We run a robotics research laboratory whose arms learn handling tasks by copying people.
We need a three-finger servo-driven robotic hand, about the size of a person's, to fit those arms.

1. Thumb, index and middle finger. Both fingers bend at two joints, by at least 80° at the root and 95° at the next. The index also spreads at least 25° toward the thumb. The thumb swings at least 80° from flat beside the palm, and meets the pad of either finger.
2. Each digit, held straight, carries 0.1 kg at its tip in any attitude. Each finger presses with at least 1.5 N as it closes.
3. Joints reach 450° a second unloaded. Free play is no more than 1.5° a joint.
4. At most 225 mm from wrist face to longest fingertip, 130 mm wide with the thumb flat at the side, 100 mm deep with cables, and 450 g.
5. Our tool plate has four M2.5 tapped holes on 26 x 22 mm, a 6 mm pilot pin in their middle, and a 3 mm pin 12.5 mm from it along the 26 mm side. Both pins stand 2.5 mm high. Nothing else may sit on the arm except one cable.
6. Supply is 6 V, about 67 W at full draw, from a bench unit that trips at 12 A.
7. Our host speaks half-duplex TTL serial. It sends positions 100 times a second and reads them back.
8. Contact surfaces are soft and don't mark what they hold.
9. Use is indoors and dry, in one-hour sessions with loads held on and off.
10. Our technicians replace any drive on the bench with hand tools, from a small stock of spares.
11. Ten hands a year. This is a middle-priced research tool: cost matters, but not before accuracy.
12. The maker is a prototype workshop with machining, sheet metal, printing, small-lot moulding and electronics assembly, and the usual suppliers of castings, drives and standard parts.

---

**What the joints must hold**

1. **The straight digit sets the torque.** The thumb is worst. Stretched out, its pad lies 39 + 40 + 38 = 117 mm from the base axis. The payload asks 0.98 N x 117 mm = 0.115 N m, and the thumb's own weight about 0.04, so 0.16 N m. The index swing axis is next: 0.98 N x 95 mm plus own weight makes 0.13 N m.

2. **Eight axes, one kind of servo.** The motions asked for need three axes in the thumb, three in the index and two in the middle finger. I use a 23 x 12 x 27.5 mm bus servo with driver and encoder inside: 0.2 N m rated, going by a kindred servo, 0.59 N m stalled, about 19 g. A common 40 mm servo of some 50 g would take 400 g of the 450 g. One type also keeps the spares few.

**Fitting a 27.5 mm servo to a 20 mm finger**

3. **Servos at the joints, not cords.** Motors in the palm could pull cords. On a pulley of 5 mm radius, 1.5° is only 0.13 mm of cord, so stretch would use up the free play and the cords would need regular tensioning. Each servo therefore sits next to its joint.

4. **Mitre gears in the fingers.** A servo with its shaft on the joint axis lies across the finger, and its 27.5 mm depth exceeds the 25 mm between finger centres. Five 1:1 mitre pairs turn the drive through 90°. The servos then stand behind the links or lie along the palm, and the links stay 20 mm wide.

5. **Small teeth, limited torque.** The gears are stock brass, module 0.5, 20 teeth. At module 0.8 they would be 17 mm across, and a pinion would run 1.6 mm into the link's right side, whose inner face is 7 mm from the middle. At 0.2 N m the tooth force is 0.2 / 0.00419 = 48 N, and the root stress 48 / (2.3 x 0.42 x 0.35) = 142 MPa. The brass bears about 150 for good and yields at 350. A stall would give about 420 MPa, so the host must limit the current: 0.2 N m for gripping, 0.35 N m only while a free finger speeds up or slows down.

6. **Crossed axes at the index root.** A yoke carries two driven gears at right angles, 12.5 mm apart. The swing servo stays in the palm. The knuckle servo rides behind the link, end to end with the distal servo, and their inner ears share two screws. That makes the link 2 x 20 = 40 mm long. The middle finger's knuckle servo sits in the palm, so its link carries one servo and is 35 mm long.

**Bringing the thumb across**

7. **A base axis at 45° in the palm plane.** One turn takes the thumb from beside the palm to in front of the fingers. With the base at 56° and the index bent 60° and 50°, the thumb's tip just meets the index pad.

8. **No gears here.** The thumb has no neighbour to limit its depth, so arm and tip screw straight to servo horns. This keeps the full 0.2 N m and avoids gear play. The price is that the thumb runs on the servos' own bearings.

**Free play of about a degree**

9. **Every mesh can be set.** Shims in 0.05 mm steps place both gears and set the end float at 0.03 to 0.08 mm. Finger servos slide in their ear holes. The two geared palm cradles slide 0.3 mm each way on dowels. Each servo is slid in until the backlash is gone at the tightest tooth, then 0.04 to 0.06 mm back by dial gauge, which leaves 0.02 to 0.03 mm. Float adds up to 0.08 x 0.51 = 0.04 mm, so the gears give at most 0.07 mm on a 5 mm radius, or 0.8°. Backlash of 0.06 mm would make that almost 1.2°, and with the bushes nothing would be left for the servos.

10. **Shafts and bushes.** Stepped 303 stainless shafts run in flanged phosphor bronze bushes with 0.03 mm of play, which can add 0.3° at the gear's 5 mm radius. Two flats on each driven gear's hub carry the torque, so the set screw only holds the shaft in place.

**Frame and pads**

11. **Milled 6061-T6.** Printed nylon would be cheaper, but it creeps under pressed bushes and M2 threads, and the gear settings would drift. Castings need tooling that ten hands a year don't repay. Most pocket corners are 2.1 mm, for a 4 mm cutter.

12. **Silicone of Shore 5A, cast round metal cores.** Holes of 3.5 mm through the cores let the silicone key itself, so no glue joint carries the grip.

**Eight leads, one cable**

13. **A hub board on the palm's back.** Each servo has its own socket and resettable fuse. The board also has a 12 A fuse and a block against reversed supply. Of all these, only the sockets are in the model yet. Moving leads are tied to their own link first, then loop to the next tie, so their outlets don't flex. One 6 mm cable brings power and data through a clip by the wrist.

**Making**

- Aluminium: 14 kinds of piece, 17 in all, milled from two or more sides. Bush seats are reamed.
- Shafts and bushes: turned from bar.
- Caps: cast in two-part moulds with the core in place.
- Hub board: two layers, soldered.
- Bought: servos, horns, gears with hubs and bores finished to order, shims, dowels, screws, connectors, ties.

**Assembly and service**

1. Address and centre the servos, and store the torque ceiling in the five geared ones.
2. Press in bushes and dowels. Fit gears, shafts and shims to the tips and yoke.
3. Build both fingers: tip and yoke into the link, cheek plate on, servos on from behind.
4. Screw wrist tab, fork and the three servo cradles to the palm.
5. Fit the middle finger and its shaft, then the index with its cover and shaft. Set the backlash.
6. Add the thumb, the hub board and the leads.

On the arm, the wrist tab goes on first. The palm drops into its slot and takes two screws. To take the hand to the bench, those two come out again and the arm cable is unclipped and unplugged. The servos behind the finger links come off by their ear screws once the cable ties on their leads are cut; on the index, the knuckle servo has to come off first. For a geared palm servo the finger comes off first.

**Check against the brief**

1. Motion: met for bending (90° and 110° for 80° and 95°), index spread (33° for 25°) and thumb swing (90° for 80°). These are software limits, and the host must keep the digits apart. Thumb to index: the tips meet by geometry, but the thumb arrives nearly end-on, so the grip is to be tested. Thumb to middle finger: to be tested.
2. Payload: met at the fingers, with 0.13 N m against 0.18 at the index swing after a tenth lost in the gears. At the thumb base the torque suffices, 0.16 against 0.20, but the servo's own bearings must take the same moment sideways; to be tested. Press: met, 0.18 / 0.0825 = 2.2 N, or about 1.9 N when lifting the finger's own weight, against 1.5 N.
3. Speed: to be tested; 450° a second is the figure of a kindred servo. Free play: to be tested. At the loosest settings gears and bushes take 0.80 + 0.34 = 1.14°, which leaves the five geared joints about 0.35° for the servo's own play and the gears' run-out. Both have to be measured; if they come to more, the joint misses its 1.5° and the end float must come down too.
4. Size: met, 203 mm long of 225, 114 mm wide of 130, about 81 mm deep of 100. Mass: estimated at 345 g; fully wired it may near 400 g. To be weighed.
5. Wrist and single cable: met, with the tab's screw holes on 26 x 22 mm and its pin holes 3 mm deep for pins 2.5 mm high, but with one limit on the arm. At the end of its swing the thumb's lower servo dips about 7 mm past the wrist face, so tool plate and arm must stay within 40 mm of the pilot pin there. Their size must be asked of the laboratory; if they reach further, the wrist tab must be taller.
6. Supply: met. With limits set, 5 x 0.83 + 3 x 1.4 = 8.4 A, or 50 W; with all eight stalled at full current, 11.2 A, under the 12 A trip, or 67 W.
7. Bus: met by the servos' own interface; the 100 Hz cycle is to be tested.
8. Soft contact: met at the three tips, though whether so soft a silicone leaves a film is to be tested; missed on the palm and links. These are bare metal, with tapped holes for soft pads that are still to be added. Before release the pads must be fitted, in silicone like the tips and thin enough to leave the fingers their 80° and 95° of bend, which has to be worked out. The model doesn't have these pads yet.
9. Dry use: met with open, greased gears. Heat: to be tested; a servo holding 0.2 N m takes 0.47 A x 6 V = 2.8 W. Loads on and off: tooth life isn't shown. Gripping takes 142 of about 150 MPa and each start at 0.35 N m takes 248, so the starting torque must come down or the gears be of a stronger metal, and a pair then be cycled under load.
10. Repair: to be tested on a first hand; the screws and shafts come out with hand tools. A new geared servo must also have its backlash set again as in point 9, so the bench needs a dial gauge and the pinion shims.
11. Cost: not costed; it has to be worked out from quotes for ten hands.
12. Workshop: met; milling, turning, cap moulding and board soldering are all among its trades.

**Weak spots still open**

- There is no slip clutch. A knock faster than a servo can yield, or a servo left at factory limits, bends teeth. The gears are spare parts; if the laboratory, still to be asked, can't live with changing them, a clutch has to be added.
- Straight finger caps stand 2 mm apart, so the index swings only 1.3° inward before they touch.
- No joint has a brake, so a load can drop when power goes. Nothing sharp, hot or breakable may therefore be carried over people. Whether the laboratory can work under that rule isn't settled; otherwise the joints need brakes.

design.py (build123d, millimetres) builds the pieces and their assembly, and ends with product, the parts list, where each made piece names the folder of its shop programs. Its other words: bodies: what moves as one, the first standing still; joins: how the copies of a body hold; joints: a tree, each at 0 in the pose drawn; couples: gears, screws, belts and cables; cables: drawn only; order: each copy with the way it comes from, and how far; show: about six seconds of the product at work; stands: false if it is held, hung or bolted down; mounted: what a wall, door or bench holds; in_place: wound, tied or threaded where it sits; yearly: how many are made in a year; spec: the ratings, loads, sizes and flows of such a product; drives: what moves each axis; tools: tool points with their payload. Part 1 of 3:

FILE: design.py
"""Three-finger servo hand: thumb 3 axes, index 3, middle 2, on eight identical bus servos.

The palm faces -y, the fingers point up, and the finger axes lie in the plane y = 0.
"""
import math
from collections import namedtuple

from build123d import *


# ---------------------------------------------------------------- axes
INDEX_X, MIDDLE_X = -19, 6              # planes of the two finger servos
SWING_Z, MIDDLE_Z = 86.5, 119.5         # index swing axis, middle knuckle axis
YOKE_RISE = 12.5                        # swing axis to index knuckle
MIDDLE_LENGTH = 35                      # knuckle to distal axis
BASE_AT, BASE_TILT = (-19.4, 25.4), 45  # thumb base axis where it leaves its servo
ARM_REACH, ARM_OFFSET = 39.2, 11.4      # thumb proximal axis, across and along the base axis
THUMB_LEAN = 20                         # thumb link from upright; the tip stands upright

# ---------------------------------------------------------------- servo, Feetech HLS3606M
SERVO_L, SERVO_W, SERVO_H, SERVO_CORNER = 23, 12, 27.5, 0.8
SERVO_MID = 5.75                        # output axis to the middle of the case
SERVO_SEAMS = (8.2, 19.3)
EAR_SPAN, EAR_TOP, EAR_T = 32, 5.5, 1.2
EAR_PITCH, EAR_ACROSS = 28.5, 7
EAR_UNDER = EAR_TOP + EAR_T
EAR_NEAR, EAR_FAR = EAR_PITCH / 2 - SERVO_MID, EAR_PITCH / 2 + SERVO_MID
BOSS_D, BOSS_H = 10.8, 1
JOURNAL_D, JOURNAL_L, SHOULDER = 6, 3, 1.2
SPLINE_D, SPLINE_ROOT, SPLINE_TEETH, SPLINE_L = 4.9, 4.4, 25, 3  # 25T servo spline
MOTOR_WINDOW = (9.7, 13.1, 9.8, 24.5)   # along the case, below its top
CASE_SCREWS = (20.2, 9.2)
LEAD_EXIT = 21.5                        # below the case top, at the output end
SEAT_GAP = 0.15                         # round a servo case
PAIR_LENGTH = 2 * EAR_FAR               # two servos end to end, inner ears stacked: index and thumb links
HORN_D, HORN_HUB, HORN_T, HORN_H, HORN_PCD = 14, 8, 2, 3.2, 10   # hub and hole circle
HORN_FACE = SHOULDER + HORN_H
HORN_TURN = 25                          # first horn hole from the arm's length

# ---------------------------------------------------------------- mitre gears, shafts and bushes
MODULE, TEETH, FACE_WIDTH, PRESSURE = 0.5, 20, 2.3, 20
BACKLASH = 0.04                         # of a pair in the middle of its end float, half of it off each gear
GEAR_STANDOFF = 8                       # servo case top to the cross shaft
PINION_HUB_D, WHEEL_HUB_D = 8, 6.5
PINION_NOSE_D, SPLINE_SPARE = 5.8, 0.2  # the pinion's screw bears on a nose that stands above the spline even with no shim
HUB_FLATS, HUB_LEAD_IN = 5.2, 0.4       # two flats clock the driven gear in its arm and carry its torque
ARM_IN, ARM_OUT, ARM_R = 5.6, 8.4, 5    # arm that carries the driven gear, from the servo axis
IDLE_IN, IDLE_OUT, IDLE_R = 4.4, 6.4, 3.5   # plain arm opposite
CHEEK_L, CHEEK_R, CHEEK_T, CHEEK_END = 9, 7, 2, 4.5   # inner faces, thickness, end radius
LOCK_AT = (ARM_IN + ARM_OUT) / 2        # set screw through arm and gear hub
SHAFT_D, RUN_PLAY = 3, 0.03
SHAFT_HEAD_D, SHAFT_END_D = 4, 2.5      # journals on the gear side and at the far end; each step is a square shoulder
RELIEF_DEPTH, RELIEF_W = 0.1, 0.3       # undercut at the end shoulder, so that a shim lies flat on it
NECK_DEPTH, NECK_W = 0.2, 1.3           # groove all round the shaft for the set screw's tip
BUSH_SEAT, END_BUSH_SEAT, BUSH_PRESS = 5.5, 4, 0.02
BUSH_NOSE = (0.15, 0.5)                 # taper that leads a bush into its seat: across, along
END_PLAY = 0.03                         # on each side of a joint
# Shims: bore, outside, nominal thickness. Each is picked at assembly from a set in steps of SHIM_STEP
PINION_SHIM = (5, 10, 0.3)              # on the servo's shoulder, under its pinion
GEAR_SHIM = (SHAFT_HEAD_D, 8, 0.2)      # behind the driven gear's arm
END_SHIM = (SHAFT_END_D, 5, 0.2)        # behind the plain arm of a knuckle or the swing
TIP_SHIM = (SHAFT_END_D, 5, 0.5)        # on the end shoulder of a fingertip's shaft
SHIM_STEP = 0.05
SHAFT_STOP = IDLE_OUT + END_SHIM[2] - TIP_SHIM[2]   # the end shoulder; in a knuckle it lies inside the plain arm and bears nothing
FLANGE_D, END_FLANGE_D, FLANGE_T = 7, 6, CHEEK_L - ARM_OUT - GEAR_SHIM[2] - END_PLAY
LEAD_IN = 0.3

# ---------------------------------------------------------------- finger links
WEB_T, WEB_LEFT, RING_LEFT = 2, 5.6, 6.4
WEB_BACK = GEAR_STANDOFF - SEAT_GAP     # a servo sits on its ears alone
WEB_Y = WEB_BACK - WEB_T                # front of the web that hides the servos
INDEX_RIB, MIDDLE_RIB = 7.6, 9          # outside of the rib that joins a distal servo's two posts
BAY, BAR_W, SLOPE_L = 5.8, 5.2, 5.5     # axis to cross bar, its width, ramp down to the web
POST_W = EAR_PITCH - SERVO_L - 2 * SEAT_GAP
POST_T = 3                              # posts under the servo ears
POST_END = EAR_NEAR + 2                 # 1 mm of wall beyond the outer ear screws
FLANK, FLANK_R = SERVO_W / 2 + SEAT_GAP, 1.05   # side and corner of a servo's pocket
CORNER_R = 2.1                          # just over a 4 mm cutter
KEY_L, KEY_T, KEY_PLAY = 4.6, 1.5, 0.1  # key of the cheek plate, let into the upper bar
BAR_STEP_X, BAR_STEP = -0.5, 0.3        # shallow step round the second pad hole of the index link's upper bar
PLATE_SCREW_Y, PLATE_DOWEL_Y, PLATE_DOWEL_L = 2.2, 5.9, 5   # a screw and a dowel hold the cheek plate on each bar
UPPER_PAD_HOLES, LOWER_PAD_HOLES = (-6.5, -2.4), (-6.3, 4.7)
PAD_HOLE_DEPTH, LOWER_PAD_Z = 3, 9.5
BLOCK_TOP, CHANNEL = 12.3, (-4.4, 2.8)  # root blocks of the middle link and the channel between them
BLEND_R = 1.5                           # where the middle link's web and bars meet its right cheek
BRIDGE_TOE = 5                          # the bridge under the knuckle servo's ear tapers to here on the right, clear of the palm at full inward swing
HEEL_IN, HEEL_GAP = 3.5, 0.2            # two heels of the index link meet the yoke 1.4 degrees behind straight

# ---------------------------------------------------------------- tips
CAP_X = (CHEEK_R - CHEEK_L) / 2         # caps are centred on the links
CAP_BASE, CAP_TIP, CAP_R = 8.5, 48.5, 11.5
CAP_MID, CAP_PAD, CAP_BACK = 1, 11, 4.5  # widest line, depth of pad and of back
PAD_RUN, CAP_BEVEL = 18, 21             # the pad falls to the tip over this length; base cut back, degrees
CORE_Y, CORE_FOOT, CORE_TOP, CORE_RIGHT = (-1, 2), 7, CAP_TIP - 2.5, 5.6   # the blade backs the pad up to the tip
CORE_BEVEL = (1, 2)                     # off the right end of the blade's foot
PAD_LINES, PAD_LINE_W, PAD_LINE_H = (1.9, 3.2, 4.2), 0.3, 0.15   # fine nested ridges on the crown of the pad: half spans, width, height
KEY_HOLE_D, KEY_HOLES = 3.5, (16, 23.5, 31, 38.5)   # silicone keys through the core
THUMB_CAP_MID = 1.5
THUMB_CAP_ROWS = [(14.3, -9.5, 9.5, 9.6, 7.8), (16.5, -12.2, 10.3, 10.3, 8.3), (20, -13.5, 10.4, 10.5, 8.5), (26, -12.6, 10.1, 10.5, 8.5),
                  (32, -10.5, 9, 10, 7.8), (36, -8.2, 7.6, 8, 6.5), (40, -4.8, 5.5, 5, 4.4), (43, -1.7, 3.1, 2.4, 2.2),
                  (44.2, 0.2, 1.4, 0.6, 0.6)]   # height, left, right, front, back
THUMB_SEAM, THUMB_SEAM_R = [(-3.6, 16), (-1.9, 29)], 0.25   # fine ridge on the cap's front, from its base up
THUMB_NECK, THUMB_RISER, THUMB_TONGUE_Y = 9, (13, 17), (0, 3)   # tongue inside the cap
THUMB_TONGUE_TIP = [(0.5, 34, 4), (0.6, 39, 1.8), (-0.5, 33.5, 4)]   # it tapers into the cap's point: x, z, radius
THUMB_KEY_HOLES = (22, 30)

# ---------------------------------------------------------------- thumb
ARM_T, ARM_DISC_R, ARM_GUSSET, ARM_HEEL = 3, 8, 19, 4.5
THUMB_TOP = EAR_T / 2                   # the two case tops lie this far behind and before y = 0
ARM_Y = THUMB_TOP + HORN_FACE
CARRIER_Y, CARRIER_T, CARRIER_W, CARRIER_END = THUMB_TOP - EAR_TOP, 3.8, 15.6, 10.5
LUGS, LUG_W, LUG_OUT, LUG_FRONT, LUG_HOLE_Y, LUG_R = (11.5, 32.5), 5.4, 9, -9, -5, 2.5
SADDLE_H, SADDLE_L = 3.5, 4             # saddles for the cable ties on the carrier's left side, the arm's back and the palm's back
CARRIER_SADDLE_Z, ARM_SADDLE = -3, (22, 9)

# ---------------------------------------------------------------- palm and what stands on it
PALM_Y, PALM_T, POCKET_DEPTH = CHEEK_L, 7, 5.5
PALM_BACK = PALM_Y + PALM_T
TAB_W, TAB_T, TAB_Y, TAB_HOLES, TAB_HOLE_D = 32, 3, (-2, 27), (26, 22), 2.9
TAB_PILOT_D, TAB_DOWEL_D, TAB_DOWEL_X = 6, 3, 12.5   # H7, under the palm's edge
TONGUE_W, TONGUE_Y, TONGUE_TOP, TONGUE_R, TAB_SCREWS, TAB_SCREW_Z = 23, 2, 8.5, 2.2, 16, 5.3
TAB_LIP_T, TAB_SLOT_PLAY = 4, 0.1       # the palm stands in a slot
PALM_OUTLINE = [(-25, TAB_T, 3), (17.2, TAB_T, 1.5), (18.6, 0.3, 1), (23.7, 1.8, 1), (23.7, 4, 1.1), (29.3, 4, 2.8), (29.3, 9.8, 2.8), (23.7, 9.8, 1.6),
                (23.7, 17.5, 1.6), (31.9, 17.5, 2.8), (31.9, 23.3, 2.8), (26.3, 23.3, 1.6), (26.3, 38, 1.2), (23.7, 38, 1.2), (23.7, 74.5, 2.1),
                (31.2, 74.5, 3), (31.2, 102, 2), (15, 102, 2.1), (15, 117, 2), (-5, 117, 2), (-5, 101, 2.1), (-6.3, 99, 2), (-6.3, 92, 1.1), (-9.2, 92, 1.5), (-10.6, 90.5, 1.6),
                (-23, 90.5, 3.9), (-23, 84.1, 2.1), (-31.8, 74.6, 3), (-31.8, 54, 3), (-25, 44, 3)]
PALM_POCKETS = [(4.5, 14, 60, 87), (-1, 14, 31, 56.5), (-1, 12.8, TONGUE_TOP, 15)]          # left, right, bottom, top
PALM_WINDOWS = [(4.5, 14, 60, 66), (4.5, 14, 77.5, 87), (-1, 12, 31, 44), (22, 27, 81.3, 89.5)]
PALM_HIDDEN_WINDOWS = [(-16.5, -7, 52, 75), (-24, -3, 52, 57), (-16.5, -3, 52, 64), (-16.5, -3, 70, 75)]
PALM_HIDDEN_POCKET = (8.5, 24, 90.5, 100)   # behind the middle servo's cradle
PALM_TIE_AT = (11.75, 95)               # saddle on the palm's back
PALM_BACK_POCKETS, BACK_POCKET_DEPTH = [(-18.5, -7.5, 9, 16), (0.5, 13, 110.8, 115.5)], 4.5
LEAD_NOTCH = (-3.8, 104.5, 108.5)       # the middle servo's lead passes fork and palm here, out of the index link's way: floor, bottom, top
PALM_BASE_WINDOW = (-4, 15, 1, 11.5)    # behind the thumb base servo, along and below its top
PALM_FLUTE, FLUTE_DEPTH = (15.3, 20.5, 25.7, 88), 4
PALM_LEDGES = [((22, 36, 9.8, 17.5), 2), ((22, 36, 23.3, 74.5), 2), ((23.7, 36, 23.3, 45), 3.5)]
PALM_PAD_HOLES = [(29, 20.4), (26.4, 6.9), (25, 77.8), (29, 77.8), (17.7, 19.3), (16.3, 11.3), (17.8, 7.2), (-22.2, 5.9), (-13, 6.6), (-22.6, 43.5)]
SWING_RELIEF_R, SWING_LOBE_T = 9, CHEEK_T + 0.2   # room for the knuckle servo's ear behind the swing bush
CRADLE_SCREWS, CRADLE_ROWS, CRADLE_EDGE, CRADLE_POST_OUT = 31, (13, 18.7), 2.4, 16.3
POST_ROOT_T = 3.9                       # the rear half of a cradle's post is thicker
CRADLE_DOWELS = 18                      # two round holes fix the thumb base's cradle
CRADLE_GUIDES, CRADLE_TRAVEL = (9.2, 18.6), 0.3   # a geared servo's cradle slides so far each way on two dowels in slots under its shaft
CRADLE_WINDOW = (-3.2, 6.5, -18.6, -9.2)   # in the foot, behind the servo
DOWEL_L, DOWEL_DEPTH, DOWEL_SLIP = 6, 3.5, 2.05   # ISO 2338, 2 m6 x 6
DOWEL_CLOSE = 2.02                      # in the pieces that carry one bush of a pair, and across a guide slot
FORK_FOOT, FORK_TOP = 14.3, -1.4
FORK_SCREW, FORK_SUNK_SCREW, FORK_DOWELS = (-8.5, -9), (1, -11), [(-3.6, -11), (6, -11)]   # all but the first lie behind the servo
YOKE_FLOOR, YOKE_ROOF, YOKE_SHOULDER = YOKE_RISE - ARM_IN, 3.5, 5.6   # under the cover
YOKE_RELIEF_R, YOKE_RELIEF_L = 6.5, 1.4   # clears the knuckle servo's boss
COVER_OUTLINE = [(-5, -4.9, 1.5), (7.1, -4.9, 1.1), (8.5, -7.5, 1), (11.2, -7.5, 1), (12.2, -6.5, 1.1), (18.7, -6.5, 1), (18.7, -2.8, 2),
                 (12.6, 5.5, 1.5), (7.2, 5.5, 0.5), (6.3, 4.7, 1.1), (-5, 4.7, 4.7)]
COVER_SCREWS = [(11.2, 3.4), (15.3, -2.7)]
COVER_DOWELS = [(9.8, -5.1), (13.3, 0.5)]
PILLAR_R = (2, 2.4, 2.1)                # round the two screws and the lower dowel

# ---------------------------------------------------------------- bus hub on the back of the palm
HUB_AT, HUB_W, HUB_L, HUB_T, HUB_R, HUB_HOLES, HUB_SPACER = (-13, 41), 24, 58, 1.6, 2, (18, 52), 4
HUB_COLUMNS, HUB_ROWS = (-5.6, 5.6), (16, 10, 4, -2)
HOST_AT, INLET_AT = (HUB_COLUMNS[0], -8), (0, -25)
TIES = [((0, 26), 180), ((9, -9), 90)]  # finger and thumb leads: place on the board, and the way they run
TIE_W, TIE_T, TIE_SPAN, TIE_HEAD = 1.8, 0.8, 5.8, (3.4, 3.7, 2.4)
CASE_TIE_DEPTH = 18.5                   # a tie round a finger servo's case, below its top
WIRE_D, WIRE_PITCH = 1.1, 1.2
PIN_PITCH, SOCKET, PLUG_H = 2.5, (10, 3.8, 6), 8.1   # JST EH, three ways
SOCKET_PINS = [(k * PIN_PITCH, 0.3) for k in (-1, 0, 1)]   # ground, 6 V, signal
INLET, INLET_PINS, INLET_WALL, INLET_DEPTH = (10.2, 5.2, 10.7), [(2.5, 0), (-2.5, 0)], 0.6, 6   # XT30: minus, plus
POWER_PLUG_H, POWER_CUP_H, POWER_WIRE_D = 6, 3.5, 2.4
VOLTS, STALL_AMPS, SUPPLY_AMPS = 6, 1.4, 12   # one servo's stall current; the supply trips at its limit
ARM_CABLE_D, JACKET_END = 6, 5          # supply and bus in one jacket, which ends this far beyond the middle of its clip
CLIP_SCREW_AT, CLIP_TURN, CLIP_REACH, CLIP_W, CLIP_T = (21.4, 20), 37, 8, 7, 1   # its P-clip, on the back of the palm at the wrist

CLEAR_M2 = 2.2
X, Y, Z = Vector(1, 0, 0), Vector(0, 1, 0), Vector(0, 0, 1)


# ================================================================ drawing aids
def across(y):
    """Sketch plane with x and z, at depth y; extrusions run toward the palm side."""
    return Plane.XZ.offset(-y)


def side(x):
    """Sketch plane with y and z, at x; extrusions run to the right."""
    return Plane.YZ.offset(x)


def profile(corners):
    """Closed outline through (u, v) or (u, v, corner radius)."""
    points, runs = [Vector(c[0], c[1]) for c in corners], []
    for k, (corner, p) in enumerate(zip(corners, points)):
        if len(corner) < 3:
            runs.append((p,))
            continue
        a, b = (points[k - 1] - p).normalized(), (points[(k + 1) % len(points)] - p).normalized()
        half, r = math.acos(a.dot(b)) / 2, corner[2]
        runs.append((p + a * (r / math.tan(half)), p + (a + b).normalized() * (r / math.sin(half) - r), p + b * (r / math.tan(half))))
    return closed(runs)


def belt(circles):
    """Outline stretched anticlockwise round (u, v, radius); radius 0 is a corner."""
    def normal(a, b):
        angle = math.atan2(b[1] - a[1], b[0] - a[0]) - math.acos((a[2] - b[2]) / math.dist(a[:2], b[:2]))
        return angle % math.tau
    runs = []
    for k, c in enumerate(circles):
        start, end = normal(circles[k - 1], c), normal(c, circles[(k + 1) % len(circles)])
        sweep = (end - start) % math.tau
        runs.append([Vector(c[0] + c[2] * math.cos(start + f * sweep), c[1] + c[2] * math.sin(start + f * sweep)) for f in ((0, 0.5, 1) if c[2] else (0,))])
    return closed(runs)


def closed(runs):
    """Face from corners and three-point arcs, joined by straight lines."""
    edges = []
    for run, following in zip(runs, runs[1:] + runs[:1]):
        if len(run) == 3:
            edges.append(Edge.make_three_point_arc(*run))
        if (run[-1] - following[0]).length > 1e-6:
            edges.append(Edge.make_line(run[-1], following[0]))
    face = Face(Wire(edges))
    return face if face.normal_at().Z > 0 else -face


def patch(u0, u1, v0, v1, r=0):
    return profile([(u, v, r) if r else (u, v) for u, v in ((u0, v0), (u1, v0), (u1, v1), (u0, v1))])


def spline_section(play=0.0):
    """The 25-tooth servo spline."""
    return profile([((d / 2 + play) * math.cos(a := math.tau * (k + h) / SPLINE_TEETH), (d / 2 + play) * math.sin(a))
                    for k in range(SPLINE_TEETH) for h, d in ((0, SPLINE_D), (0.5, SPLINE_ROOT))])


def hub_section(play=0.0):
    """Seat of a driven gear's hub: round, with two flats. The hub itself is smaller by the play."""
    with BuildSketch(mode=Mode.PRIVATE) as section:
        Circle((WHEEL_HUB_D - play) / 2)
        Rectangle(2 * WHEEL_HUB_D, HUB_FLATS - play, mode=Mode.INTERSECT)
        fillet(section.vertices().filter_by(lambda v: abs(v.Y) > 1), FLANK_R - play / 2)
    return section.sketch.face()


def oval(z, left, right, mid, front, back):
    """Section of a cap at height z: two half ellipses that meet on the line y = mid."""
    centre, half, arcs = Vector((left + right) / 2, mid, z), (right - left) / 2, []
    for a, depth in ((half, back), (-half, -front)):
        points = [centre + Vector(a * math.cos(t := k * math.pi / 12), depth * math.sin(t), 0) for k in range(13)]
        way = Vector(0, depth * math.pi / 12, 0)
        arcs.append(Edge.make_spline(points, [way, -way], parameters=list(range(13)), scale=False))
    return Face(Wire(arcs))


# A hole: kind is drill, ream, tap, slot or sink (for an M2 countersunk head); "way" points into the piece.
Bore = namedtuple("Bore", "kind d at way depth blind lead", defaults=(False, 0))
THREAD_PITCH = {2: 0.4, 3: 0.5}
SINK_D = 4.5


def pilot(hole):
    """Diameter and depth of the drill that goes before a tap or reamer."""
    return (hole.d - THREAD_PITCH[hole.d], hole.depth + 1) if hole.kind == "tap" else (round(hole.d - (0.1 if hole.d < 3 else 0.2), 1), hole.depth + 0.7)


def cut_holes(holes):
    for hole in holes:
        mouth = Plane(Vector(hole.at), z_dir=hole.way)
        add(Solid.make_cylinder(hole.d / 2, hole.depth, mouth), mode=Mode.SUBTRACT)
        if hole.blind and hole.kind in ("tap", "ream"):
            d, depth = pilot(hole)
            add(Solid.make_cylinder(d / 2, depth, mouth), mode=Mode.SUBTRACT)
        lead = (SINK_D - hole.d) / 2 if hole.kind == "sink" else hole.lead
        if lead:
            add(Solid.make_cone(hole.d / 2 + lead, hole.d / 2, lead, mouth), mode=Mode.SUBTRACT)


def cut_slots(slots):
    """Holes that are drawn out along z by a cradle's travel each way."""
    for slot in slots:
        mouth = Plane(Vector(slot.at), x_dir=Z, z_dir=slot.way)
        with BuildSketch(mouth) as way:
            SlotCenterToCenter(2 * CRADLE_TRAVEL, slot.d)
        extrude(way.sketch, amount=slot.depth, mode=Mode.SUBTRACT)
        if slot.lead:
            with BuildSketch(mouth) as lead_in:
                SlotCenterToCenter(2 * CRADLE_TRAVEL, slot.d + 2 * slot.lead)
            extrude(lead_in.sketch, amount=slot.lead, taper=45, mode=Mode.SUBTRACT)


def cut_hub_seat(joint):
    """Through the arm that carries the driven gear of a joint at this place."""
    with BuildSketch(Plane(joint).offset(-ARM_OUT)) as seat:
        add(hub_section())
    extrude(seat.sketch, amount=ARM_OUT - ARM_IN, mode=Mode.SUBTRACT)


def frame(origin, x_dir, z_dir):
    return Location(Plane(origin, x_dir=x_dir, z_dir=z_dir))


def spot(place, x=0.0, y=0.0, z=0.0):
    return (place * Pos(x, y, z)).position


# ================================================================ where things stand
YOKE_AT = Pos(INDEX_X, 0, SWING_Z)
INDEX_AT = YOKE_AT * Pos(0, 0, YOKE_RISE)
MIDDLE_AT = Pos(MIDDLE_X, 0, MIDDLE_Z)
TIPS_AT = [INDEX_AT * Pos(0, 0, PAIR_LENGTH), MIDDLE_AT * Pos(0, 0, MIDDLE_LENGTH)]
ARM_AT = Pos(BASE_AT[0], 0, BASE_AT[1]) * Rot(0, 180 + BASE_TILT, 0)
THUMB_AT = Pos(spot(ARM_AT, ARM_REACH, 0, ARM_OFFSET)) * Rot(0, -THUMB_LEAN, 0)
THUMB_TIP_AT = Pos(spot(THUMB_AT, z=PAIR_LENGTH))
HUB_FACE = frame((HUB_AT[0], PALM_BACK + HUB_SPACER, HUB_AT[1]), -X, Y)

# A servo's origin is on its output axis at the case top; x runs along the case, z out along the shaft.
SERVOS_AT = [YOKE_AT * Pos(0, 0, -GEAR_STANDOFF),                               # 1 index swing
             INDEX_AT * frame((0, GEAR_STANDOFF + EAR_T, 0), Z, -Y),            # 2 index knuckle
             TIPS_AT[0] * frame((0, GEAR_STANDOFF, 0), -Z, -Y),                 # 3 index distal
             MIDDLE_AT * Pos(0, 0, -GEAR_STANDOFF),                             # 4 middle knuckle
             TIPS_AT[1] * frame((0, GEAR_STANDOFF, 0), -Z, -Y),                 # 5 middle distal
             ARM_AT * Rot(0, 0, 180),                                           # 6 thumb base
             THUMB_AT * frame((0, THUMB_TOP, 0), Z, Y),                         # 7 thumb proximal
             THUMB_AT * frame((0, -THUMB_TOP, PAIR_LENGTH), -Z, Y)]             # 8 thumb distal
CRADLES_AT = [SERVOS_AT[0] * Pos(SERVO_MID, 0, 0), SERVOS_AT[3] * Pos(SERVO_MID, 0, 0), ARM_AT * Pos(-SERVO_MID, 0, 0)]

# A geared joint's origin is the apex of its gears; the driven gear lies toward -z, its set screw toward x.
SWING_JOINT, INDEX_JOINT = frame((0, 0, 0), -X, -Y), frame((0, 0, YOKE_RISE), Z, X)   # in the yoke
MIDDLE_JOINT, TIP_JOINT = frame((0, 0, 0), Y, X), frame((0, 0, 0), -Z, X)             # in the middle link, in a fingertip
JOINTS_AT = [YOKE_AT * SWING_JOINT, YOKE_AT * INDEX_JOINT, TIPS_AT[0] * TIP_JOINT, MIDDLE_AT * MIDDLE_JOINT, TIPS_AT[1] * TIP_JOINT]
HORN_SEATS = [ARM_AT * Rot(0, 0, HORN_TURN), ARM_AT * frame((ARM_REACH, THUMB_TOP, ARM_OFFSET), X, Y) * Rot(0, 0, 45),
              THUMB_TIP_AT * frame((0, -THUMB_TOP, 0), X, Y) * Rot(0, 0, 45)]
OUTPUTS_AT = [s * Rot(0, 0, 180 / TEETH) for s in SERVOS_AT[:5]] + HORN_SEATS
HORN_HOLES = [(HORN_PCD / 2 * math.cos(a := k * math.pi / 2), HORN_PCD / 2 * math.sin(a)) for k in range(4)]
EAR_SIDES = (-EAR_ACROSS / 2, EAR_ACROSS / 2)
CRADLE_FEET = [(s * CRADLE_SCREWS / 2, -row) for s in (-1, 1) for row in CRADLE_ROWS]
CRADLE_PINS = [(s * CRADLE_DOWELS / 2, -sum(CRADLE_ROWS) / 2) for s in (-1, 1)]
GUIDE_PINS = [(-SERVO_MID, -depth) for depth in CRADLE_GUIDES]
DOWELS_AT = ([spot(c, x, PALM_Y, z) for c, pins in zip(CRADLES_AT, (GUIDE_PINS, GUIDE_PINS, CRADLE_PINS)) for x, z in pins]
             + [spot(MIDDLE_AT, x, PALM_Y, z) for x, z in FORK_DOWELS] + [spot(YOKE_AT, x, PALM_Y, z) for x, z in COVER_DOWELS])
HUB_CORNERS = [(u * HUB_HOLES[0] / 2, v * HUB_HOLES[1] / 2) for u in (-1, 1) for v in (-1, 1)]
HUB_SOCKETS = [(u, v) for u in HUB_COLUMNS for v in HUB_ROWS] + [HOST_AT]
TIE_PLACES = [Pos(*at) * Rot(0, 0, turn) for at, turn in TIES]
TIE_HOLES = [tuple(spot(place, s * TIE_SPAN / 2))[:2] for place in TIE_PLACES for s in (-1, 1)]

# A tie's origin is on the face that its leads lie on, and they run along its y. It closes round as much metal as the hub board is thick.
SADDLE_W = TIE_SPAN - TIE_T
PALM_TIE = frame((PALM_TIE_AT[0], PALM_BACK + SADDLE_H, PALM_TIE_AT[1]), X, Y)
CARRIER_TIE = frame((-CARRIER_W / 2 - SADDLE_H, CARRIER_Y + CARRIER_T / 2, CARRIER_SADDLE_Z), Z, -X)
ARM_TIE = frame((ARM_SADDLE[0], ARM_Y + ARM_T + SADDLE_H, ARM_SADDLE[1]), -Z, Y)
CLIP_AT = frame((CLIP_SCREW_AT[0], PALM_BACK, CLIP_SCREW_AT[1]), -X, Y) * Rot(0, 0, -CLIP_TURN)


def saddle_hole(tie):
    """Way for a tie under the top of its saddle."""
    return Bore("drill", CLEAR_M2, spot(tie, SADDLE_W / 2 + 1, 0, -HUB_T - TIE_T / 2), -Plane(tie).x_dir, SADDLE_W + 2)


def horn_holes(seat):
    """Clearance holes of a piece that is screwed to the horn on this seat, and its centre over the horn screw."""
    way = Plane(seat).z_dir
    return [Bore("drill", CLEAR_M2, spot(seat, u, v, HORN_FACE + ARM_T), -way, ARM_T) for u, v in HORN_HOLES] + [
        Bore("drill", JOURNAL_D, spot(seat, z=HORN_FACE + ARM_T), -way, ARM_T)]


# ================================================================ palm
PALM_HOLES = [
    *(Bore("tap", 2, spot(c, x, PALM_Y, z), Y, PALM_T) for c in CRADLES_AT for x, z in CRADLE_FEET),
    *(Bore("tap", 2, spot(MIDDLE_AT, x, PALM_Y, z), Y, PALM_T) for x, z in (FORK_SCREW, FORK_SUNK_SCREW)),
    *(Bore("tap", 2, spot(YOKE_AT, x, PALM_Y, z), Y, PALM_T) for x, z in COVER_SCREWS),
    *(Bore("tap", 2, (s * TAB_SCREWS / 2, PALM_Y, TAB_SCREW_Z), Y, PALM_T) for s in (-1, 1)),
    *(Bore("tap", 2, (x, PALM_Y, z), Y, PALM_T) for x, z in PALM_PAD_HOLES),
    *(Bore("ream", 2, at, Y, DOWEL_DEPTH, True, LEAD_IN) for at in DOWELS_AT),
    Bore("ream", BUSH_SEAT, spot(YOKE_AT, y=PALM_Y), Y, SWING_LOBE_T, False, LEAD_IN),
    *(Bore("tap", 2, spot(HUB_FACE, u, v, -HUB_SPACER), -Y, 4.2, True) for u, v in HUB_CORNERS),
    Bore("tap", 3, spot(CLIP_AT), -Y, 4.8, True), saddle_hole(PALM_TIE)]


def make_palm():
    with BuildPart() as palm:
        with BuildSketch(across(PALM_Y)):
            add(profile(PALM_OUTLINE))
        extrude(amount=-PALM_T)
        with BuildSketch(across(PALM_Y)):
            add([patch(*pocket, CORNER_R) for pocket in (*PALM_POCKETS, PALM_HIDDEN_POCKET)])
        extrude(amount=-POCKET_DEPTH, mode=Mode.SUBTRACT)
        with BuildSketch(across(PALM_BACK)):
            with Locations(PALM_TIE_AT):
                RectangleRounded(SADDLE_W, SADDLE_L, 0.5)
        extrude(amount=-SADDLE_H)
        with BuildSketch(across(PALM_BACK)):
            add([patch(*pocket, CORNER_R) for pocket in PALM_BACK_POCKETS])
        extrude(amount=BACK_POCKET_DEPTH, mode=Mode.SUBTRACT)
        with BuildSketch(across(PALM_Y)):
            add(patch(*PALM_FLUTE, 2.5))
        extrude(amount=-FLUTE_DEPTH, mode=Mode.SUBTRACT)
        for ledge, depth in PALM_LEDGES:
            with BuildSketch(across(PALM_Y)):
                add(patch(*ledge, 1.6))
            extrude(amount=-depth, mode=Mode.SUBTRACT)
        with BuildSketch(across(PALM_Y)):
            add([patch(*window, CORNER_R) for window in PALM_WINDOWS + PALM_HIDDEN_WINDOWS])
            add(patch(LEAD_NOTCH[0] - 4, *LEAD_NOTCH, FLANK_R))
            with Locations(Pos(*BASE_AT) * Rot(0, 0, -BASE_TILT)):
                add(patch(*PALM_BASE_WINDOW, CORNER_R))
        extrude(amount=-PALM_T, mode=Mode.SUBTRACT)
        with BuildSketch(across(PALM_Y + SWING_LOBE_T)):
            with Locations((INDEX_X, SWING_Z)):
                Circle(SWING_RELIEF_R)
        extrude(amount=-PALM_T, mode=Mode.SUBTRACT)
        cut_holes(PALM_HOLES)
    return palm.part


TAB_MID = sum(TAB_Y) / 2
TAB_BORES = [*(Bore("drill", TAB_HOLE_D, (u * TAB_HOLES[0] / 2, TAB_MID + v * TAB_HOLES[1] / 2, TAB_T), -Z, TAB_T) for u in (-1, 1) for v in (-1, 1)),
             *(Bore("ream", d, (x, TAB_MID, 0), Z, TAB_T, False, LEAD_IN) for d, x in ((TAB_PILOT_D, 0), (TAB_DOWEL_D, TAB_DOWEL_X))),
             *(Bore("drill", CLEAR_M2, (s * TAB_SCREWS / 2, TONGUE_Y, TAB_SCREW_Z), Y, PALM_Y - TONGUE_Y) for s in (-1, 1))]


def make_wrist_tab():
    with BuildPart() as tab:
        with BuildSketch():
            add(patch(-TAB_W / 2, TAB_W / 2, *TAB_Y, 2.5))
        extrude(amount=TAB_T)
        with BuildSketch(Plane.XY.offset(TAB_T)):
            add(profile([(-TONGUE_W / 2, TONGUE_Y, TONGUE_R), (TONGUE_W / 2, TONGUE_Y, TONGUE_R), (TONGUE_W / 2, PALM_Y), (-TONGUE_W / 2, PALM_Y)]))
        extrude(amount=TONGUE_TOP - TAB_T)
        with BuildSketch(Plane.XY.offset(TAB_T)):
            add(patch(-TONGUE_W / 2, TONGUE_W / 2, PALM_BACK + TAB_SLOT_PLAY, PALM_BACK + TAB_LIP_T))
        extrude(amount=TONGUE_TOP - TAB_T)
        chamfer(tab.edges().filter_by(Axis.X).filter_by_position(Axis.Y, PALM_Y - 0.01, PALM_BACK + 2 * TAB_SLOT_PLAY).filter_by_position(Axis.Z, TAB_T + 1, TONGUE_TOP), LEAD_IN)
        cut_holes(TAB_BORES)
    return tab.part


CRADLE_SLOTS = [*(Bore("slot", CLEAR_M2, (x, PALM_Y, z), -Y, PALM_Y - SERVO_W / 2) for x, z in CRADLE_FEET),
                *(Bore("slot", DOWEL_CLOSE, (x, PALM_Y, z), -Y, PALM_Y - SERVO_W / 2, False, LEAD_IN) for x, z in GUIDE_PINS)]
CRADLE_HOLES = [*(Bore("ream", DOWEL_SLIP, (x, PALM_Y, z), -Y, PALM_Y - SERVO_W / 2, False, LEAD_IN) for x, z in CRADLE_PINS),
                *(Bore("tap", 2, (s * EAR_PITCH / 2, y, -EAR_UNDER), -Z, depth) for s in (-1, 1) for y, depth in zip(EAR_SIDES, (POST_T, POST_ROOT_T)))]


def make_servo_cradle(slots=CRADLE_SLOTS):
    half = CRADLE_SCREWS / 2 + CRADLE_EDGE
    with BuildPart() as cradle:
        with BuildSketch(across(PALM_Y)):
            add(profile([(-half, -EAR_UNDER, 1), (-half, -CRADLE_ROWS[1] - CRADLE_EDGE, CRADLE_EDGE), (half, -CRADLE_ROWS[1] - CRADLE_EDGE, CRADLE_EDGE), (half, -EAR_UNDER, 1)]))
            add(patch(*CRADLE_WINDOW, CORNER_R), mode=Mode.SUBTRACT)
        extrude(amount=PALM_Y - SERVO_W / 2)
        for thickness, height in ((POST_T, SERVO_W), (POST_ROOT_T, SERVO_W / 2)):
            with BuildSketch(across(SERVO_W / 2)):
                add(patch(SERVO_L / 2 + SEAT_GAP, CRADLE_POST_OUT, -EAR_UNDER - thickness, -EAR_UNDER, LEAD_IN))
                mirror(about=Plane.YZ)
            extrude(amount=height)
        cut_slots(slots)
        cut_holes(CRADLE_HOLES)
    return cradle.part


FORK_HOLES = [Bore("ream", BUSH_SEAT, (-CHEEK_L, 0, 0), -X, CHEEK_T, False, LEAD_IN), Bore("ream", END_BUSH_SEAT, (CHEEK_R, 0, 0), X, CHEEK_T, False, LEAD_IN),
              Bore("drill", CLEAR_M2, (FORK_SCREW[0], SERVO_W / 2, FORK_SCREW[1]), Y, PALM_Y - SERVO_W / 2),
              Bore("sink", CLEAR_M2, (FORK_SUNK_SCREW[0], SERVO_W / 2, FORK_SUNK_SCREW[1]), Y, PALM_Y - SERVO_W / 2),
              *(Bore("ream", DOWEL_SLIP, (x, PALM_Y, z), -Y, PALM_Y - SERVO_W / 2, False, LEAD_IN) for x, z in FORK_DOWELS)]


def make_knuckle_fork():
    left, right = -CHEEK_L - CHEEK_T, CHEEK_R + CHEEK_T
    notch_x, notch_z = LEAD_NOTCH[0] - MIDDLE_X, LEAD_NOTCH[2] - MIDDLE_Z
    with BuildPart() as fork:
        with BuildSketch(across(PALM_Y)):
            add(profile([(left, notch_z), (notch_x, notch_z), (notch_x, -FORK_FOOT, 1), (right, -FORK_FOOT, 1.5), (right, CHEEK_END), (CHEEK_R, CHEEK_END), (CHEEK_R, FORK_TOP, CORNER_R),
                         (-CHEEK_L, FORK_TOP, CORNER_R), (-CHEEK_L, CHEEK_END), (left, CHEEK_END)]))
        extrude(amount=PALM_Y - SERVO_W / 2)
        with BuildSketch(side(left), side(CHEEK_R)):
            add(belt([(PALM_Y, CHEEK_END, 0), (0, 0, CHEEK_END), (PALM_Y, -CHEEK_END, 0)]))
        extrude(amount=CHEEK_T)
        cut_holes(FORK_HOLES)
    return fork.part


COVER_Y = -CHEEK_R - CHEEK_T
COVER_HOLES = [Bore("ream", END_BUSH_SEAT, (0, -CHEEK_R, 0), -Y, CHEEK_T, False, LEAD_IN),
               *(Bore("drill", CLEAR_M2, (x, PALM_Y, z), -Y, PALM_Y - COVER_Y) for x, z in COVER_SCREWS),
               *(Bore("ream", DOWEL_CLOSE, (x, PALM_Y, z), -Y, DOWEL_DEPTH, True, LEAD_IN) for x, z in COVER_DOWELS)]


def make_swing_cover():
    with BuildPart() as cover:
        with BuildSketch(across(-CHEEK_R)):
            add(profile(COVER_OUTLINE))
        extrude(amount=CHEEK_T)
        with BuildSketch(across(PALM_Y)):
            add(belt([(*COVER_SCREWS[0], PILLAR_R[0]), (*COVER_DOWELS[0], PILLAR_R[2]), (*COVER_SCREWS[1], PILLAR_R[1])]))
        extrude(amount=PALM_Y + CHEEK_R)
        cut_holes(COVER_HOLES)
    return cover.part


# ================================================================ fingers
LOCK_D = 1.8                            # clearance for the M1.6 set screw
YOKE_HOLES = [Bore("ream", SHAFT_D, (IDLE_IN, 0, YOKE_RISE), X, IDLE_OUT - IDLE_IN, False, LEAD_IN), Bore("ream", SHAFT_D, (0, -IDLE_IN, 0), -Y, IDLE_OUT - IDLE_IN, False, LEAD_IN),
              Bore("drill", LOCK_D, (-LOCK_AT, 0, YOKE_RISE + ARM_R), -Z, ARM_R - 2), Bore("drill", LOCK_D, (-ARM_OUT, LOCK_AT, 0), X, ARM_OUT - 2)]


def make_swing_yoke():
    def lug(r, heel, toe):
        return belt([(-ARM_OUT, YOKE_FLOOR, 0), (-ARM_OUT + 1, heel, 1), (0, 0, r), (IDLE_OUT - 1, toe, 1), (IDLE_OUT, YOKE_FLOOR, 0)])
    with BuildPart() as yoke:
        with BuildSketch(side(-ARM_OUT)):   # bridge between the two forks, thin over the swing gear
            add(profile([(-IDLE_IN, YOKE_FLOOR), (-IDLE_IN, YOKE_ROOF), (-1.5, YOKE_ROOF), (1, YOKE_SHOULDER), (ARM_IN, YOKE_SHOULDER), (ARM_IN, YOKE_FLOOR)]))
        extrude(amount=ARM_OUT + IDLE_OUT)
        with BuildSketch(across(ARM_OUT)):
            add(lug(ARM_R, -1.2, 1.5))
        extrude(amount=ARM_OUT - ARM_IN)
        with BuildSketch(across(-IDLE_IN)):
            add(lug(IDLE_R, 1.5, 2.5))
        extrude(amount=IDLE_OUT - IDLE_IN)
        with BuildSketch(side(-ARM_OUT)):
            add(belt([(-ARM_R, YOKE_FLOOR, 0), (ARM_R, YOKE_FLOOR, 0), (0, YOKE_RISE, ARM_R)]))
        extrude(amount=ARM_OUT - ARM_IN)
        with BuildSketch(side(IDLE_IN)):
            add(belt([(-IDLE_R, YOKE_FLOOR, 0), (IDLE_R, YOKE_FLOOR, 0), (0, YOKE_RISE, IDLE_R)]))
        extrude(amount=IDLE_OUT - IDLE_IN)
        with BuildSketch(across(ARM_OUT)):
            with Locations((0, YOKE_RISE)):
                Circle(YOKE_RELIEF_R)
        extrude(amount=YOKE_RELIEF_L, mode=Mode.SUBTRACT)
        cut_hub_seat(SWING_JOINT)
        cut_hub_seat(INDEX_JOINT)
        cut_holes(YOKE_HOLES)
    return yoke.part


EAR_Y = GEAR_STANDOFF + EAR_TOP         # seat of a distal servo's ears
CASE_NEAR = SERVO_L / 2 - SERVO_MID + SEAT_GAP
BOSS_SEAT = BOSS_D + SEAT_GAP


def bar_middle(length):
    return length - BAY - BAR_W / 2


def plate_bars(length):
    return BAY + BAR_W / 2, bar_middle(length)


def plate_dowel_holes(length):
    return [Bore("ream", 2, (-CHEEK_L, PLATE_DOWEL_Y, z), X, PLATE_DOWEL_L - CHEEK_T, True, LEAD_IN) for z in plate_bars(length)]


def upper_bar(length):
    """Side outline of a link's ramp and upper bar."""
    bar = length - BAY - BAR_W
    return [(WEB_Y, bar - SLOPE_L, CORNER_R), (KEY_T - CHEEK_END, bar), (-CHEEK_END, bar), (-CHEEK_END, length - BAY)]


def distal_web(length):
    """Side outline of a link from the web up: ramp, upper bar, servo plate, and the posts for the servo's ears."""
    return [*upper_bar(length), (WEB_Y, length - BAY, CORNER_R),
            (WEB_Y, length + POST_END), (EAR_Y, length + POST_END), (EAR_Y, length + CASE_NEAR), (WEB_BACK, length + CASE_NEAR),
            (WEB_BACK, length - EAR_FAR + POST_W / 2), (EAR_Y, length - EAR_FAR + POST_W / 2), (EAR_Y, length - EAR_FAR - POST_W / 2)]


def distal_holes(length):
    """What both links share at their distal end."""
    key = (UPPER_PAD_HOLES[0], KEY_T - CHEEK_END, bar_middle(length))
    return [Bore("ream", END_BUSH_SEAT, (CHEEK_R, 0, length), X, CHEEK_T, False, LEAD_IN),
            Bore("tap", 2, (-CHEEK_L, PLATE_SCREW_Y, bar_middle(length)), X, 4.6, True),
            Bore("tap", 2, key, Y, PAD_HOLE_DEPTH - 0.8, True), Bore("tap", 2, (UPPER_PAD_HOLES[1], -CHEEK_END, key[2]), Y, PAD_HOLE_DEPTH, True),
            *(Bore("tap", 2, (x, EAR_Y, length + z), -Y, EAR_Y - WEB_Y) for x in EAR_SIDES for z in (EAR_NEAR, -EAR_FAR))]


def cut_boss_seat(y, z):
    """Seat of a servo's boss in a plate whose back lies at y."""
    cut_holes([Bore("drill", BOSS_SEAT, (0, y, z), -Y, y, False, LEAD_IN)])


def distal_end(length, rib_out):
    """Upper bar out to the cheek plate with the notch for its key, the ring that centres the servo's boss, and the rib along its flank."""
    with BuildSketch(side(-CHEEK_L)) as bar:
        add(patch(-CHEEK_END, WEB_BACK, length - BAY - BAR_W, length - BAY))
    extrude(bar.sketch, amount=CHEEK_L - WEB_LEFT)
    with BuildSketch(across(-CHEEK_END)) as notch:
        add(patch(-CHEEK_L, KEY_L + KEY_PLAY - CHEEK_L, length - BAY - BAR_W, length - BAY))
    extrude(notch.sketch, amount=-KEY_T, mode=Mode.SUBTRACT)
    with BuildSketch(across(WEB_BACK)) as ring:
        add(patch(-RING_LEFT, 0, length - BAY - BAR_W, length + CASE_NEAR))
    extrude(ring.sketch, amount=WEB_T)
    inner, outer = length - EAR_FAR + POST_W / 2, length + CASE_NEAR
    with BuildSketch(across(EAR_Y)) as rib:
        add(profile([(0, inner), (0, inner - POST_W), (rib_out, inner - POST_W), (rib_out, length + POST_END), (0, length + POST_END), (0, outer),
                     (FLANK, outer, FLANK_R), (FLANK, inner, FLANK_R)]))
    extrude(rib.sketch, amount=EAR_Y - WEB_Y)
    cut_boss_seat(WEB_BACK, length)


INDEX_HOLES = [*distal_holes(PAIR_LENGTH), Bore("ream", END_BUSH_SEAT, (CHEEK_R, 0, 0), X, CHEEK_T, False, LEAD_IN),
               Bore("tap", 2, (-CHEEK_L, PLATE_SCREW_Y, BAY + BAR_W / 2), X, 4.6, True), *plate_dowel_holes(PAIR_LENGTH),
               *(Bore("tap", 2, (x, -CHEEK_END, LOWER_PAD_Z - 0.5), Y, PAD_HOLE_DEPTH, True) for x in LOWER_PAD_HOLES),
               *(Bore("tap", 2, (x, EAR_Y + EAR_T, -EAR_NEAR), -Y, POST_T) for x in EAR_SIDES)]

def make_index_link():
    length, front, back, bar = PAIR_LENGTH, WEB_Y + EAR_T, WEB_BACK + EAR_T, BAY + BAR_W
    right, post_y = CHEEK_R + CHEEK_T, EAR_Y + EAR_T
    with BuildPart() as link:
        with BuildSketch(side(-WEB_LEFT)):
            add(profile([(front, -CHEEK_END), (front, BAY, CORNER_R), (-CHEEK_END, BAY), (-CHEEK_END, bar), (KEY_T - CHEEK_END, bar), (WEB_Y, bar + SLOPE_L, CORNER_R),
                         *distal_web(length), (back, EAR_FAR - POST_W / 2), (back, -CHEEK_END)]))
        extrude(amount=WEB_LEFT + CHEEK_R)
        with BuildSketch(side(CHEEK_R)):
            add(profile([(-CHEEK_END, -CHEEK_END, CHEEK_END), (back, -CHEEK_END), (back, EAR_FAR), (WEB_BACK, EAR_FAR), (WEB_BACK, length + CHEEK_END),
                         (-CHEEK_END, length + CHEEK_END, CHEEK_END)]))
        extrude(amount=CHEEK_T)
        with BuildSketch(side(-CHEEK_L)):   # lower bar out to the cheek plate
            add(patch(-CHEEK_END, WEB_BACK, BAY, bar))
        extrude(amount=CHEEK_L - WEB_LEFT)
        with BuildSketch(side(-ARM_OUT)):   # the servo plate runs on behind the yoke's arm
            add(profile([(front, -CHEEK_END), (front, BAY, CORNER_R), (0, BAY), (0, bar), (back, bar), (back, -CHEEK_END)]))
        extrude(amount=ARM_OUT - WEB_LEFT)
        with BuildSketch(across(back)):     # heels
            add(patch(-WEB_LEFT, WEB_LEFT, HEEL_GAP - ARM_IN, 0))
        extrude(amount=WEB_T)
        with BuildSketch(across(back)):
            add(patch(-HEEL_IN, HEEL_IN, -ARM_IN, 0))
        extrude(amount=WEB_T, mode=Mode.SUBTRACT)
        cut_boss_seat(back, 0)
        with BuildSketch(across(back)):     # two ribs and a bridge for that servo's outer ear
            add([patch(-ARM_OUT, -FLANK, -CHEEK_END, bar), patch(FLANK, right, -CHEEK_END, bar)])
        extrude(amount=back - post_y)
        with BuildSketch(across(post_y)):
            add(profile([(-FLANK, -CASE_NEAR, FLANK_R), (-FLANK, -CHEEK_END), (-ARM_OUT, -CHEEK_END), (-FLANK, -POST_END, 1), (BRIDGE_TOE, -POST_END, 1), (right, -CHEEK_END),
                         (FLANK, -CHEEK_END), (FLANK, -CASE_NEAR, FLANK_R)]))
        extrude(amount=POST_T)
        distal_end(length, INDEX_RIB)
        with BuildSketch(across(-CHEEK_END)):
            add(patch(-CHEEK_L, BAR_STEP_X, length - bar, length - BAY))
        extrude(amount=-BAR_STEP, mode=Mode.SUBTRACT)
        cut_holes(INDEX_HOLES)
    return link.part


MIDDLE_HOLES = [*distal_holes(MIDDLE_LENGTH), *plate_dowel_holes(MIDDLE_LENGTH),
                Bore("ream", SHAFT_D, (IDLE_IN, 0, 0), X, IDLE_OUT - IDLE_IN, False, LEAD_IN), Bore("drill", LOCK_D, (-LOCK_AT, ARM_R, 0), -Y, ARM_R - 2),
                Bore("tap", 2, (-CHEEK_L, PLATE_SCREW_Y, BAY + BAR_W / 2), X, CHEEK_L + CHANNEL[0]),
                *(Bore("tap", 2, (x, -CHEEK_END, LOWER_PAD_Z + 0.5), Y, PAD_HOLE_DEPTH, True) for x in LOWER_PAD_HOLES)]


def middle_troughs():
    """Side outlines of the middle link's pocket and gear bay, drawn on past its front and its end."""
    out, bar, end = -2 * CHEEK_END, MIDDLE_LENGTH - BAY - BAR_W, MIDDLE_LENGTH + POST_END + CHEEK_END
    return [[(out, BLOCK_TOP, CORNER_R), (WEB_Y, BLOCK_TOP, CORNER_R), (WEB_Y, bar - SLOPE_L, CORNER_R), (KEY_T - CHEEK_END, bar, CORNER_R), (out, bar, CORNER_R)],
            [(out, bar + BAR_W, CORNER_R), (WEB_Y, bar + BAR_W, CORNER_R), (WEB_Y, end, CORNER_R), (out, end, CORNER_R)]]


def make_middle_link():
    length = MIDDLE_LENGTH
    root = [(-CHEEK_END, BAY), (-CHEEK_END, BLOCK_TOP), (WEB_Y, BLOCK_TOP, CORNER_R)]
    with BuildPart() as troughs:
        with BuildSketch(side(CHEEK_R)):
            add([profile(outline) for outline in middle_troughs()])
        extrude(amount=-2 * BLEND_R)
        fillet(troughs.edges().group_by(Axis.X)[-1], BLEND_R)
    with BuildPart() as link:
        with BuildSketch(side(-WEB_LEFT)):
            add(profile([*root, *distal_web(length), (WEB_BACK, length - EAR_FAR - POST_W / 2), (WEB_BACK, BAY)]))
        extrude(amount=WEB_LEFT + CHEEK_R)
        with BuildSketch(side(-CHEEK_L)):   # root block, web and ramp run out to the cheek plate
            add(profile([*root, *upper_bar(length), (WEB_BACK, length - BAY), (WEB_BACK, BAY)]))
        extrude(amount=CHEEK_L - WEB_LEFT)
        with BuildSketch(side(CHEEK_R - BLEND_R)):   # right cheek, with the stock for its blends
            add(profile([(-CHEEK_END, BAY), (WEB_BACK, BAY), (WEB_BACK, length + CHEEK_END), (-CHEEK_END, length + CHEEK_END, CHEEK_END)]))
        extrude(amount=CHEEK_T + BLEND_R)
        add(troughs.part, mode=Mode.SUBTRACT)
        with BuildSketch(across(WEB_Y)):    # channel between the root blocks
            add(patch(*CHANNEL, BAY, BLOCK_TOP + CORNER_R))
        extrude(amount=WEB_Y + CHEEK_END, mode=Mode.SUBTRACT)
        with BuildSketch(side(-ARM_OUT)):
            add(belt([(0, 0, ARM_R), (CHEEK_END, BAY, 0), (-CHEEK_END, BAY, 0)]))
        extrude(amount=ARM_OUT - ARM_IN)
        with BuildSketch(side(IDLE_IN)):
            add(belt([(0, 0, IDLE_R), (IDLE_R, BAY, 0), (-CHEEK_END, BAY, 0)]))
        extrude(amount=IDLE_OUT - IDLE_IN)
        distal_end(length, MIDDLE_RIB)
        cut_hub_seat(MIDDLE_JOINT)
        cut_holes(MIDDLE_HOLES)
    return link.part


def plate_screws(length):
    return [(-CHEEK_L - CHEEK_T, PLATE_SCREW_Y, z) for z in plate_bars(length)]


def plate_holes(length, axes):
    return [*(Bore("ream", BUSH_SEAT, (-CHEEK_L, 0, z), -X, CHEEK_T, False, LEAD_IN) for z in axes),
            *(Bore("ream", DOWEL_CLOSE, (-CHEEK_L, PLATE_DOWEL_Y, z), -X, CHEEK_T, False, LEAD_IN) for z in plate_bars(length)),
            *(Bore("sink", CLEAR_M2, at, X, CHEEK_T) for at in plate_screws(length)),
            Bore("drill", CLEAR_M2, (UPPER_PAD_HOLES[0], -CHEEK_END, bar_middle(length)), Y, KEY_T)]


INDEX_PLATE_HOLES, MIDDLE_PLATE_HOLES = plate_holes(PAIR_LENGTH, (0, PAIR_LENGTH)), plate_holes(MIDDLE_LENGTH, (MIDDLE_LENGTH,))


def cheek_plate(length, foot, holes):
    with BuildPart() as plate:
        with BuildSketch(side(-CHEEK_L)):
            add(profile([*foot, (WEB_BACK, length - BAY, 2), (CHEEK_END, length - 2, 3), (CHEEK_END, length + CHEEK_END, CHEEK_END - 0.1), (-CHEEK_END, length + CHEEK_END, CHEEK_END - 0.1)]))
        extrude(amount=-CHEEK_T)
        with BuildSketch(side(-CHEEK_L)):   # key
            add(patch(-CHEEK_END, KEY_T - KEY_PLAY - CHEEK_END, length - BAY - BAR_W, length - BAY))
        extrude(amount=KEY_L)
        cut_holes(holes)
    return plate.part


def make_index_cheek():
    return cheek_plate(PAIR_LENGTH, [(-CHEEK_END, -CHEEK_END, CHEEK_END - 0.1), (CHEEK_END, -CHEEK_END, CHEEK_END - 0.1), (CHEEK_END, 2, 3), (WEB_BACK, BAY, 2)], INDEX_PLATE_HOLES)


def make_middle_cheek():
    return cheek_plate(MIDDLE_LENGTH, [(-CHEEK_END, CHEEK_END + 0.4, 0.5), (WEB_BACK, CHEEK_END + 0.4, 0.5)], MIDDLE_PLATE_HOLES)


CORE_KEYS = [Bore("drill", KEY_HOLE_D, (CAP_X, CORE_Y[0], z), Y, CORE_Y[1] - CORE_Y[0]) for z in KEY_HOLES]
CORE_HOLES = [Bore("drill", LOCK_D, (-LOCK_AT, 0, -ARM_R), Z, ARM_R - 2), *CORE_KEYS]


def make_fingertip_core(holes=CORE_HOLES, seat=True):
    with BuildPart() as core:
        with BuildSketch(side(-ARM_OUT)):   # arm; its notch lets the link's upper bar in at full bend
            add(belt([(0, 0, ARM_R), (CORE_Y[1], CAP_BASE, 0), (CORE_Y[0], CAP_BASE, 0)]))
            add(profile([(-2.9, 3), (0, 3), (CORE_Y[1], CAP_BASE), (CORE_Y[1], 20), (CORE_Y[0], 20), (-ARM_R, 13, 1), (-ARM_R, 7.4, 0.5), (-2.9, 7.4, 1.1)]))
        extrude(amount=ARM_OUT - ARM_IN)
        with BuildSketch(across(CORE_Y[1])):
            add(profile([(-ARM_OUT, ARM_R), (-ARM_IN, ARM_R), (-ARM_IN, CORE_FOOT, 1.1), (CORE_RIGHT - CORE_BEVEL[0], CORE_FOOT),
                         (CORE_RIGHT, CORE_FOOT + CORE_BEVEL[1]), (CORE_RIGHT, CORE_TOP, 6.8), (-ARM_OUT, CORE_TOP, 6.8)]))
        extrude(amount=CORE_Y[1] - CORE_Y[0])
        if seat:
            cut_hub_seat(TIP_JOINT)
        cut_holes(holes)
    return core.part


def arch(span, out):
    """Outline of a ridge on a finger pad, so far outside its middle line: two legs from the cap's base, and half an ellipse."""
    half, turn = span + out, CAP_TIP - PAD_RUN
    with BuildSketch(mode=Mode.PRIVATE) as outline:
        with Locations((CAP_X, turn)):
            Ellipse(half, span * PAD_RUN / CAP_R + out)
        add(patch(CAP_X - half, CAP_X + half, CAP_BASE + 1, turn))
    return outline.sketch.face()


def finger_skin():
    """Outside of a finger cap: straight, then round in plan, with the pad falling to the tip; its base is cut back on the pad side."""
    def section(z):
        def share(run):
            return math.sqrt(1 - (max(z - CAP_TIP + run, 0) / (run + 0.04)) ** 2)
        half = CAP_R * share(CAP_R)
        return oval(z, CAP_X - half, CAP_X + half, CAP_MID, CAP_PAD * share(PAD_RUN), CAP_BACK * share(CAP_R))
    shank = [CAP_BASE + k * (CAP_TIP - CAP_R - CAP_BASE) / 12 for k in range(12)]
    nose = [CAP_TIP - CAP_R * (1 - math.sin(math.radians(a))) for a in range(0, 91, 10)]
    with BuildPart() as skin:
        loft([section(z) for z in shank + nose])
        for span in PAD_LINES:              # each runs round the crown at an even depth
            with BuildSketch(across(CAP_MID - CAP_PAD * math.sqrt(1 - (span / CAP_R) ** 2) - PAD_LINE_H)):
                add(arch(span, PAD_LINE_W / 2))
                add(arch(span, -PAD_LINE_W / 2), mode=Mode.SUBTRACT)
            extrude(amount=-1)
        split(bisect_by=Plane((0, CAP_MID - 1, CAP_BASE), z_dir=(0, math.sin(math.radians(CAP_BEVEL)), math.cos(math.radians(CAP_BEVEL)))))
    return skin.part


def make_finger_cap():
    with BuildPart() as cap:
        add(finger_skin())
        add(make_fingertip_core(CORE_KEYS), mode=Mode.SUBTRACT)
    return cap.part


# ================================================================ thumb
ARM_HOLES = [hole for seat in HORN_SEATS[:2] for hole in horn_holes(ARM_AT.inverse() * seat)] + [saddle_hole(ARM_TIE)]


def make_thumb_arm():
    with BuildPart() as arm:
        with BuildSketch(Plane.XY.offset(HORN_FACE)):   # disc on the base horn, drawn out into a gusset
            add(belt([(0, 0, ARM_DISC_R), (ARM_GUSSET, ARM_Y, 0), (ARM_GUSSET, ARM_Y + ARM_T, 0)]))
        extrude(amount=ARM_T)
        with BuildSketch(across(ARM_Y + ARM_T)):
            add(belt([(ARM_HEEL, HORN_FACE + ARM_T, 0), (ARM_HEEL, HORN_FACE, 0), (ARM_REACH, ARM_OFFSET, HORN_D / 2)]))
        extrude(amount=ARM_T)
        with BuildSketch(across(ARM_Y + ARM_T)):
            with Locations(ARM_SADDLE):
                RectangleRounded(SADDLE_L, SADDLE_W, 0.5)
        extrude(amount=-SADDLE_H)
        cut_holes(ARM_HOLES)
    return arm.part
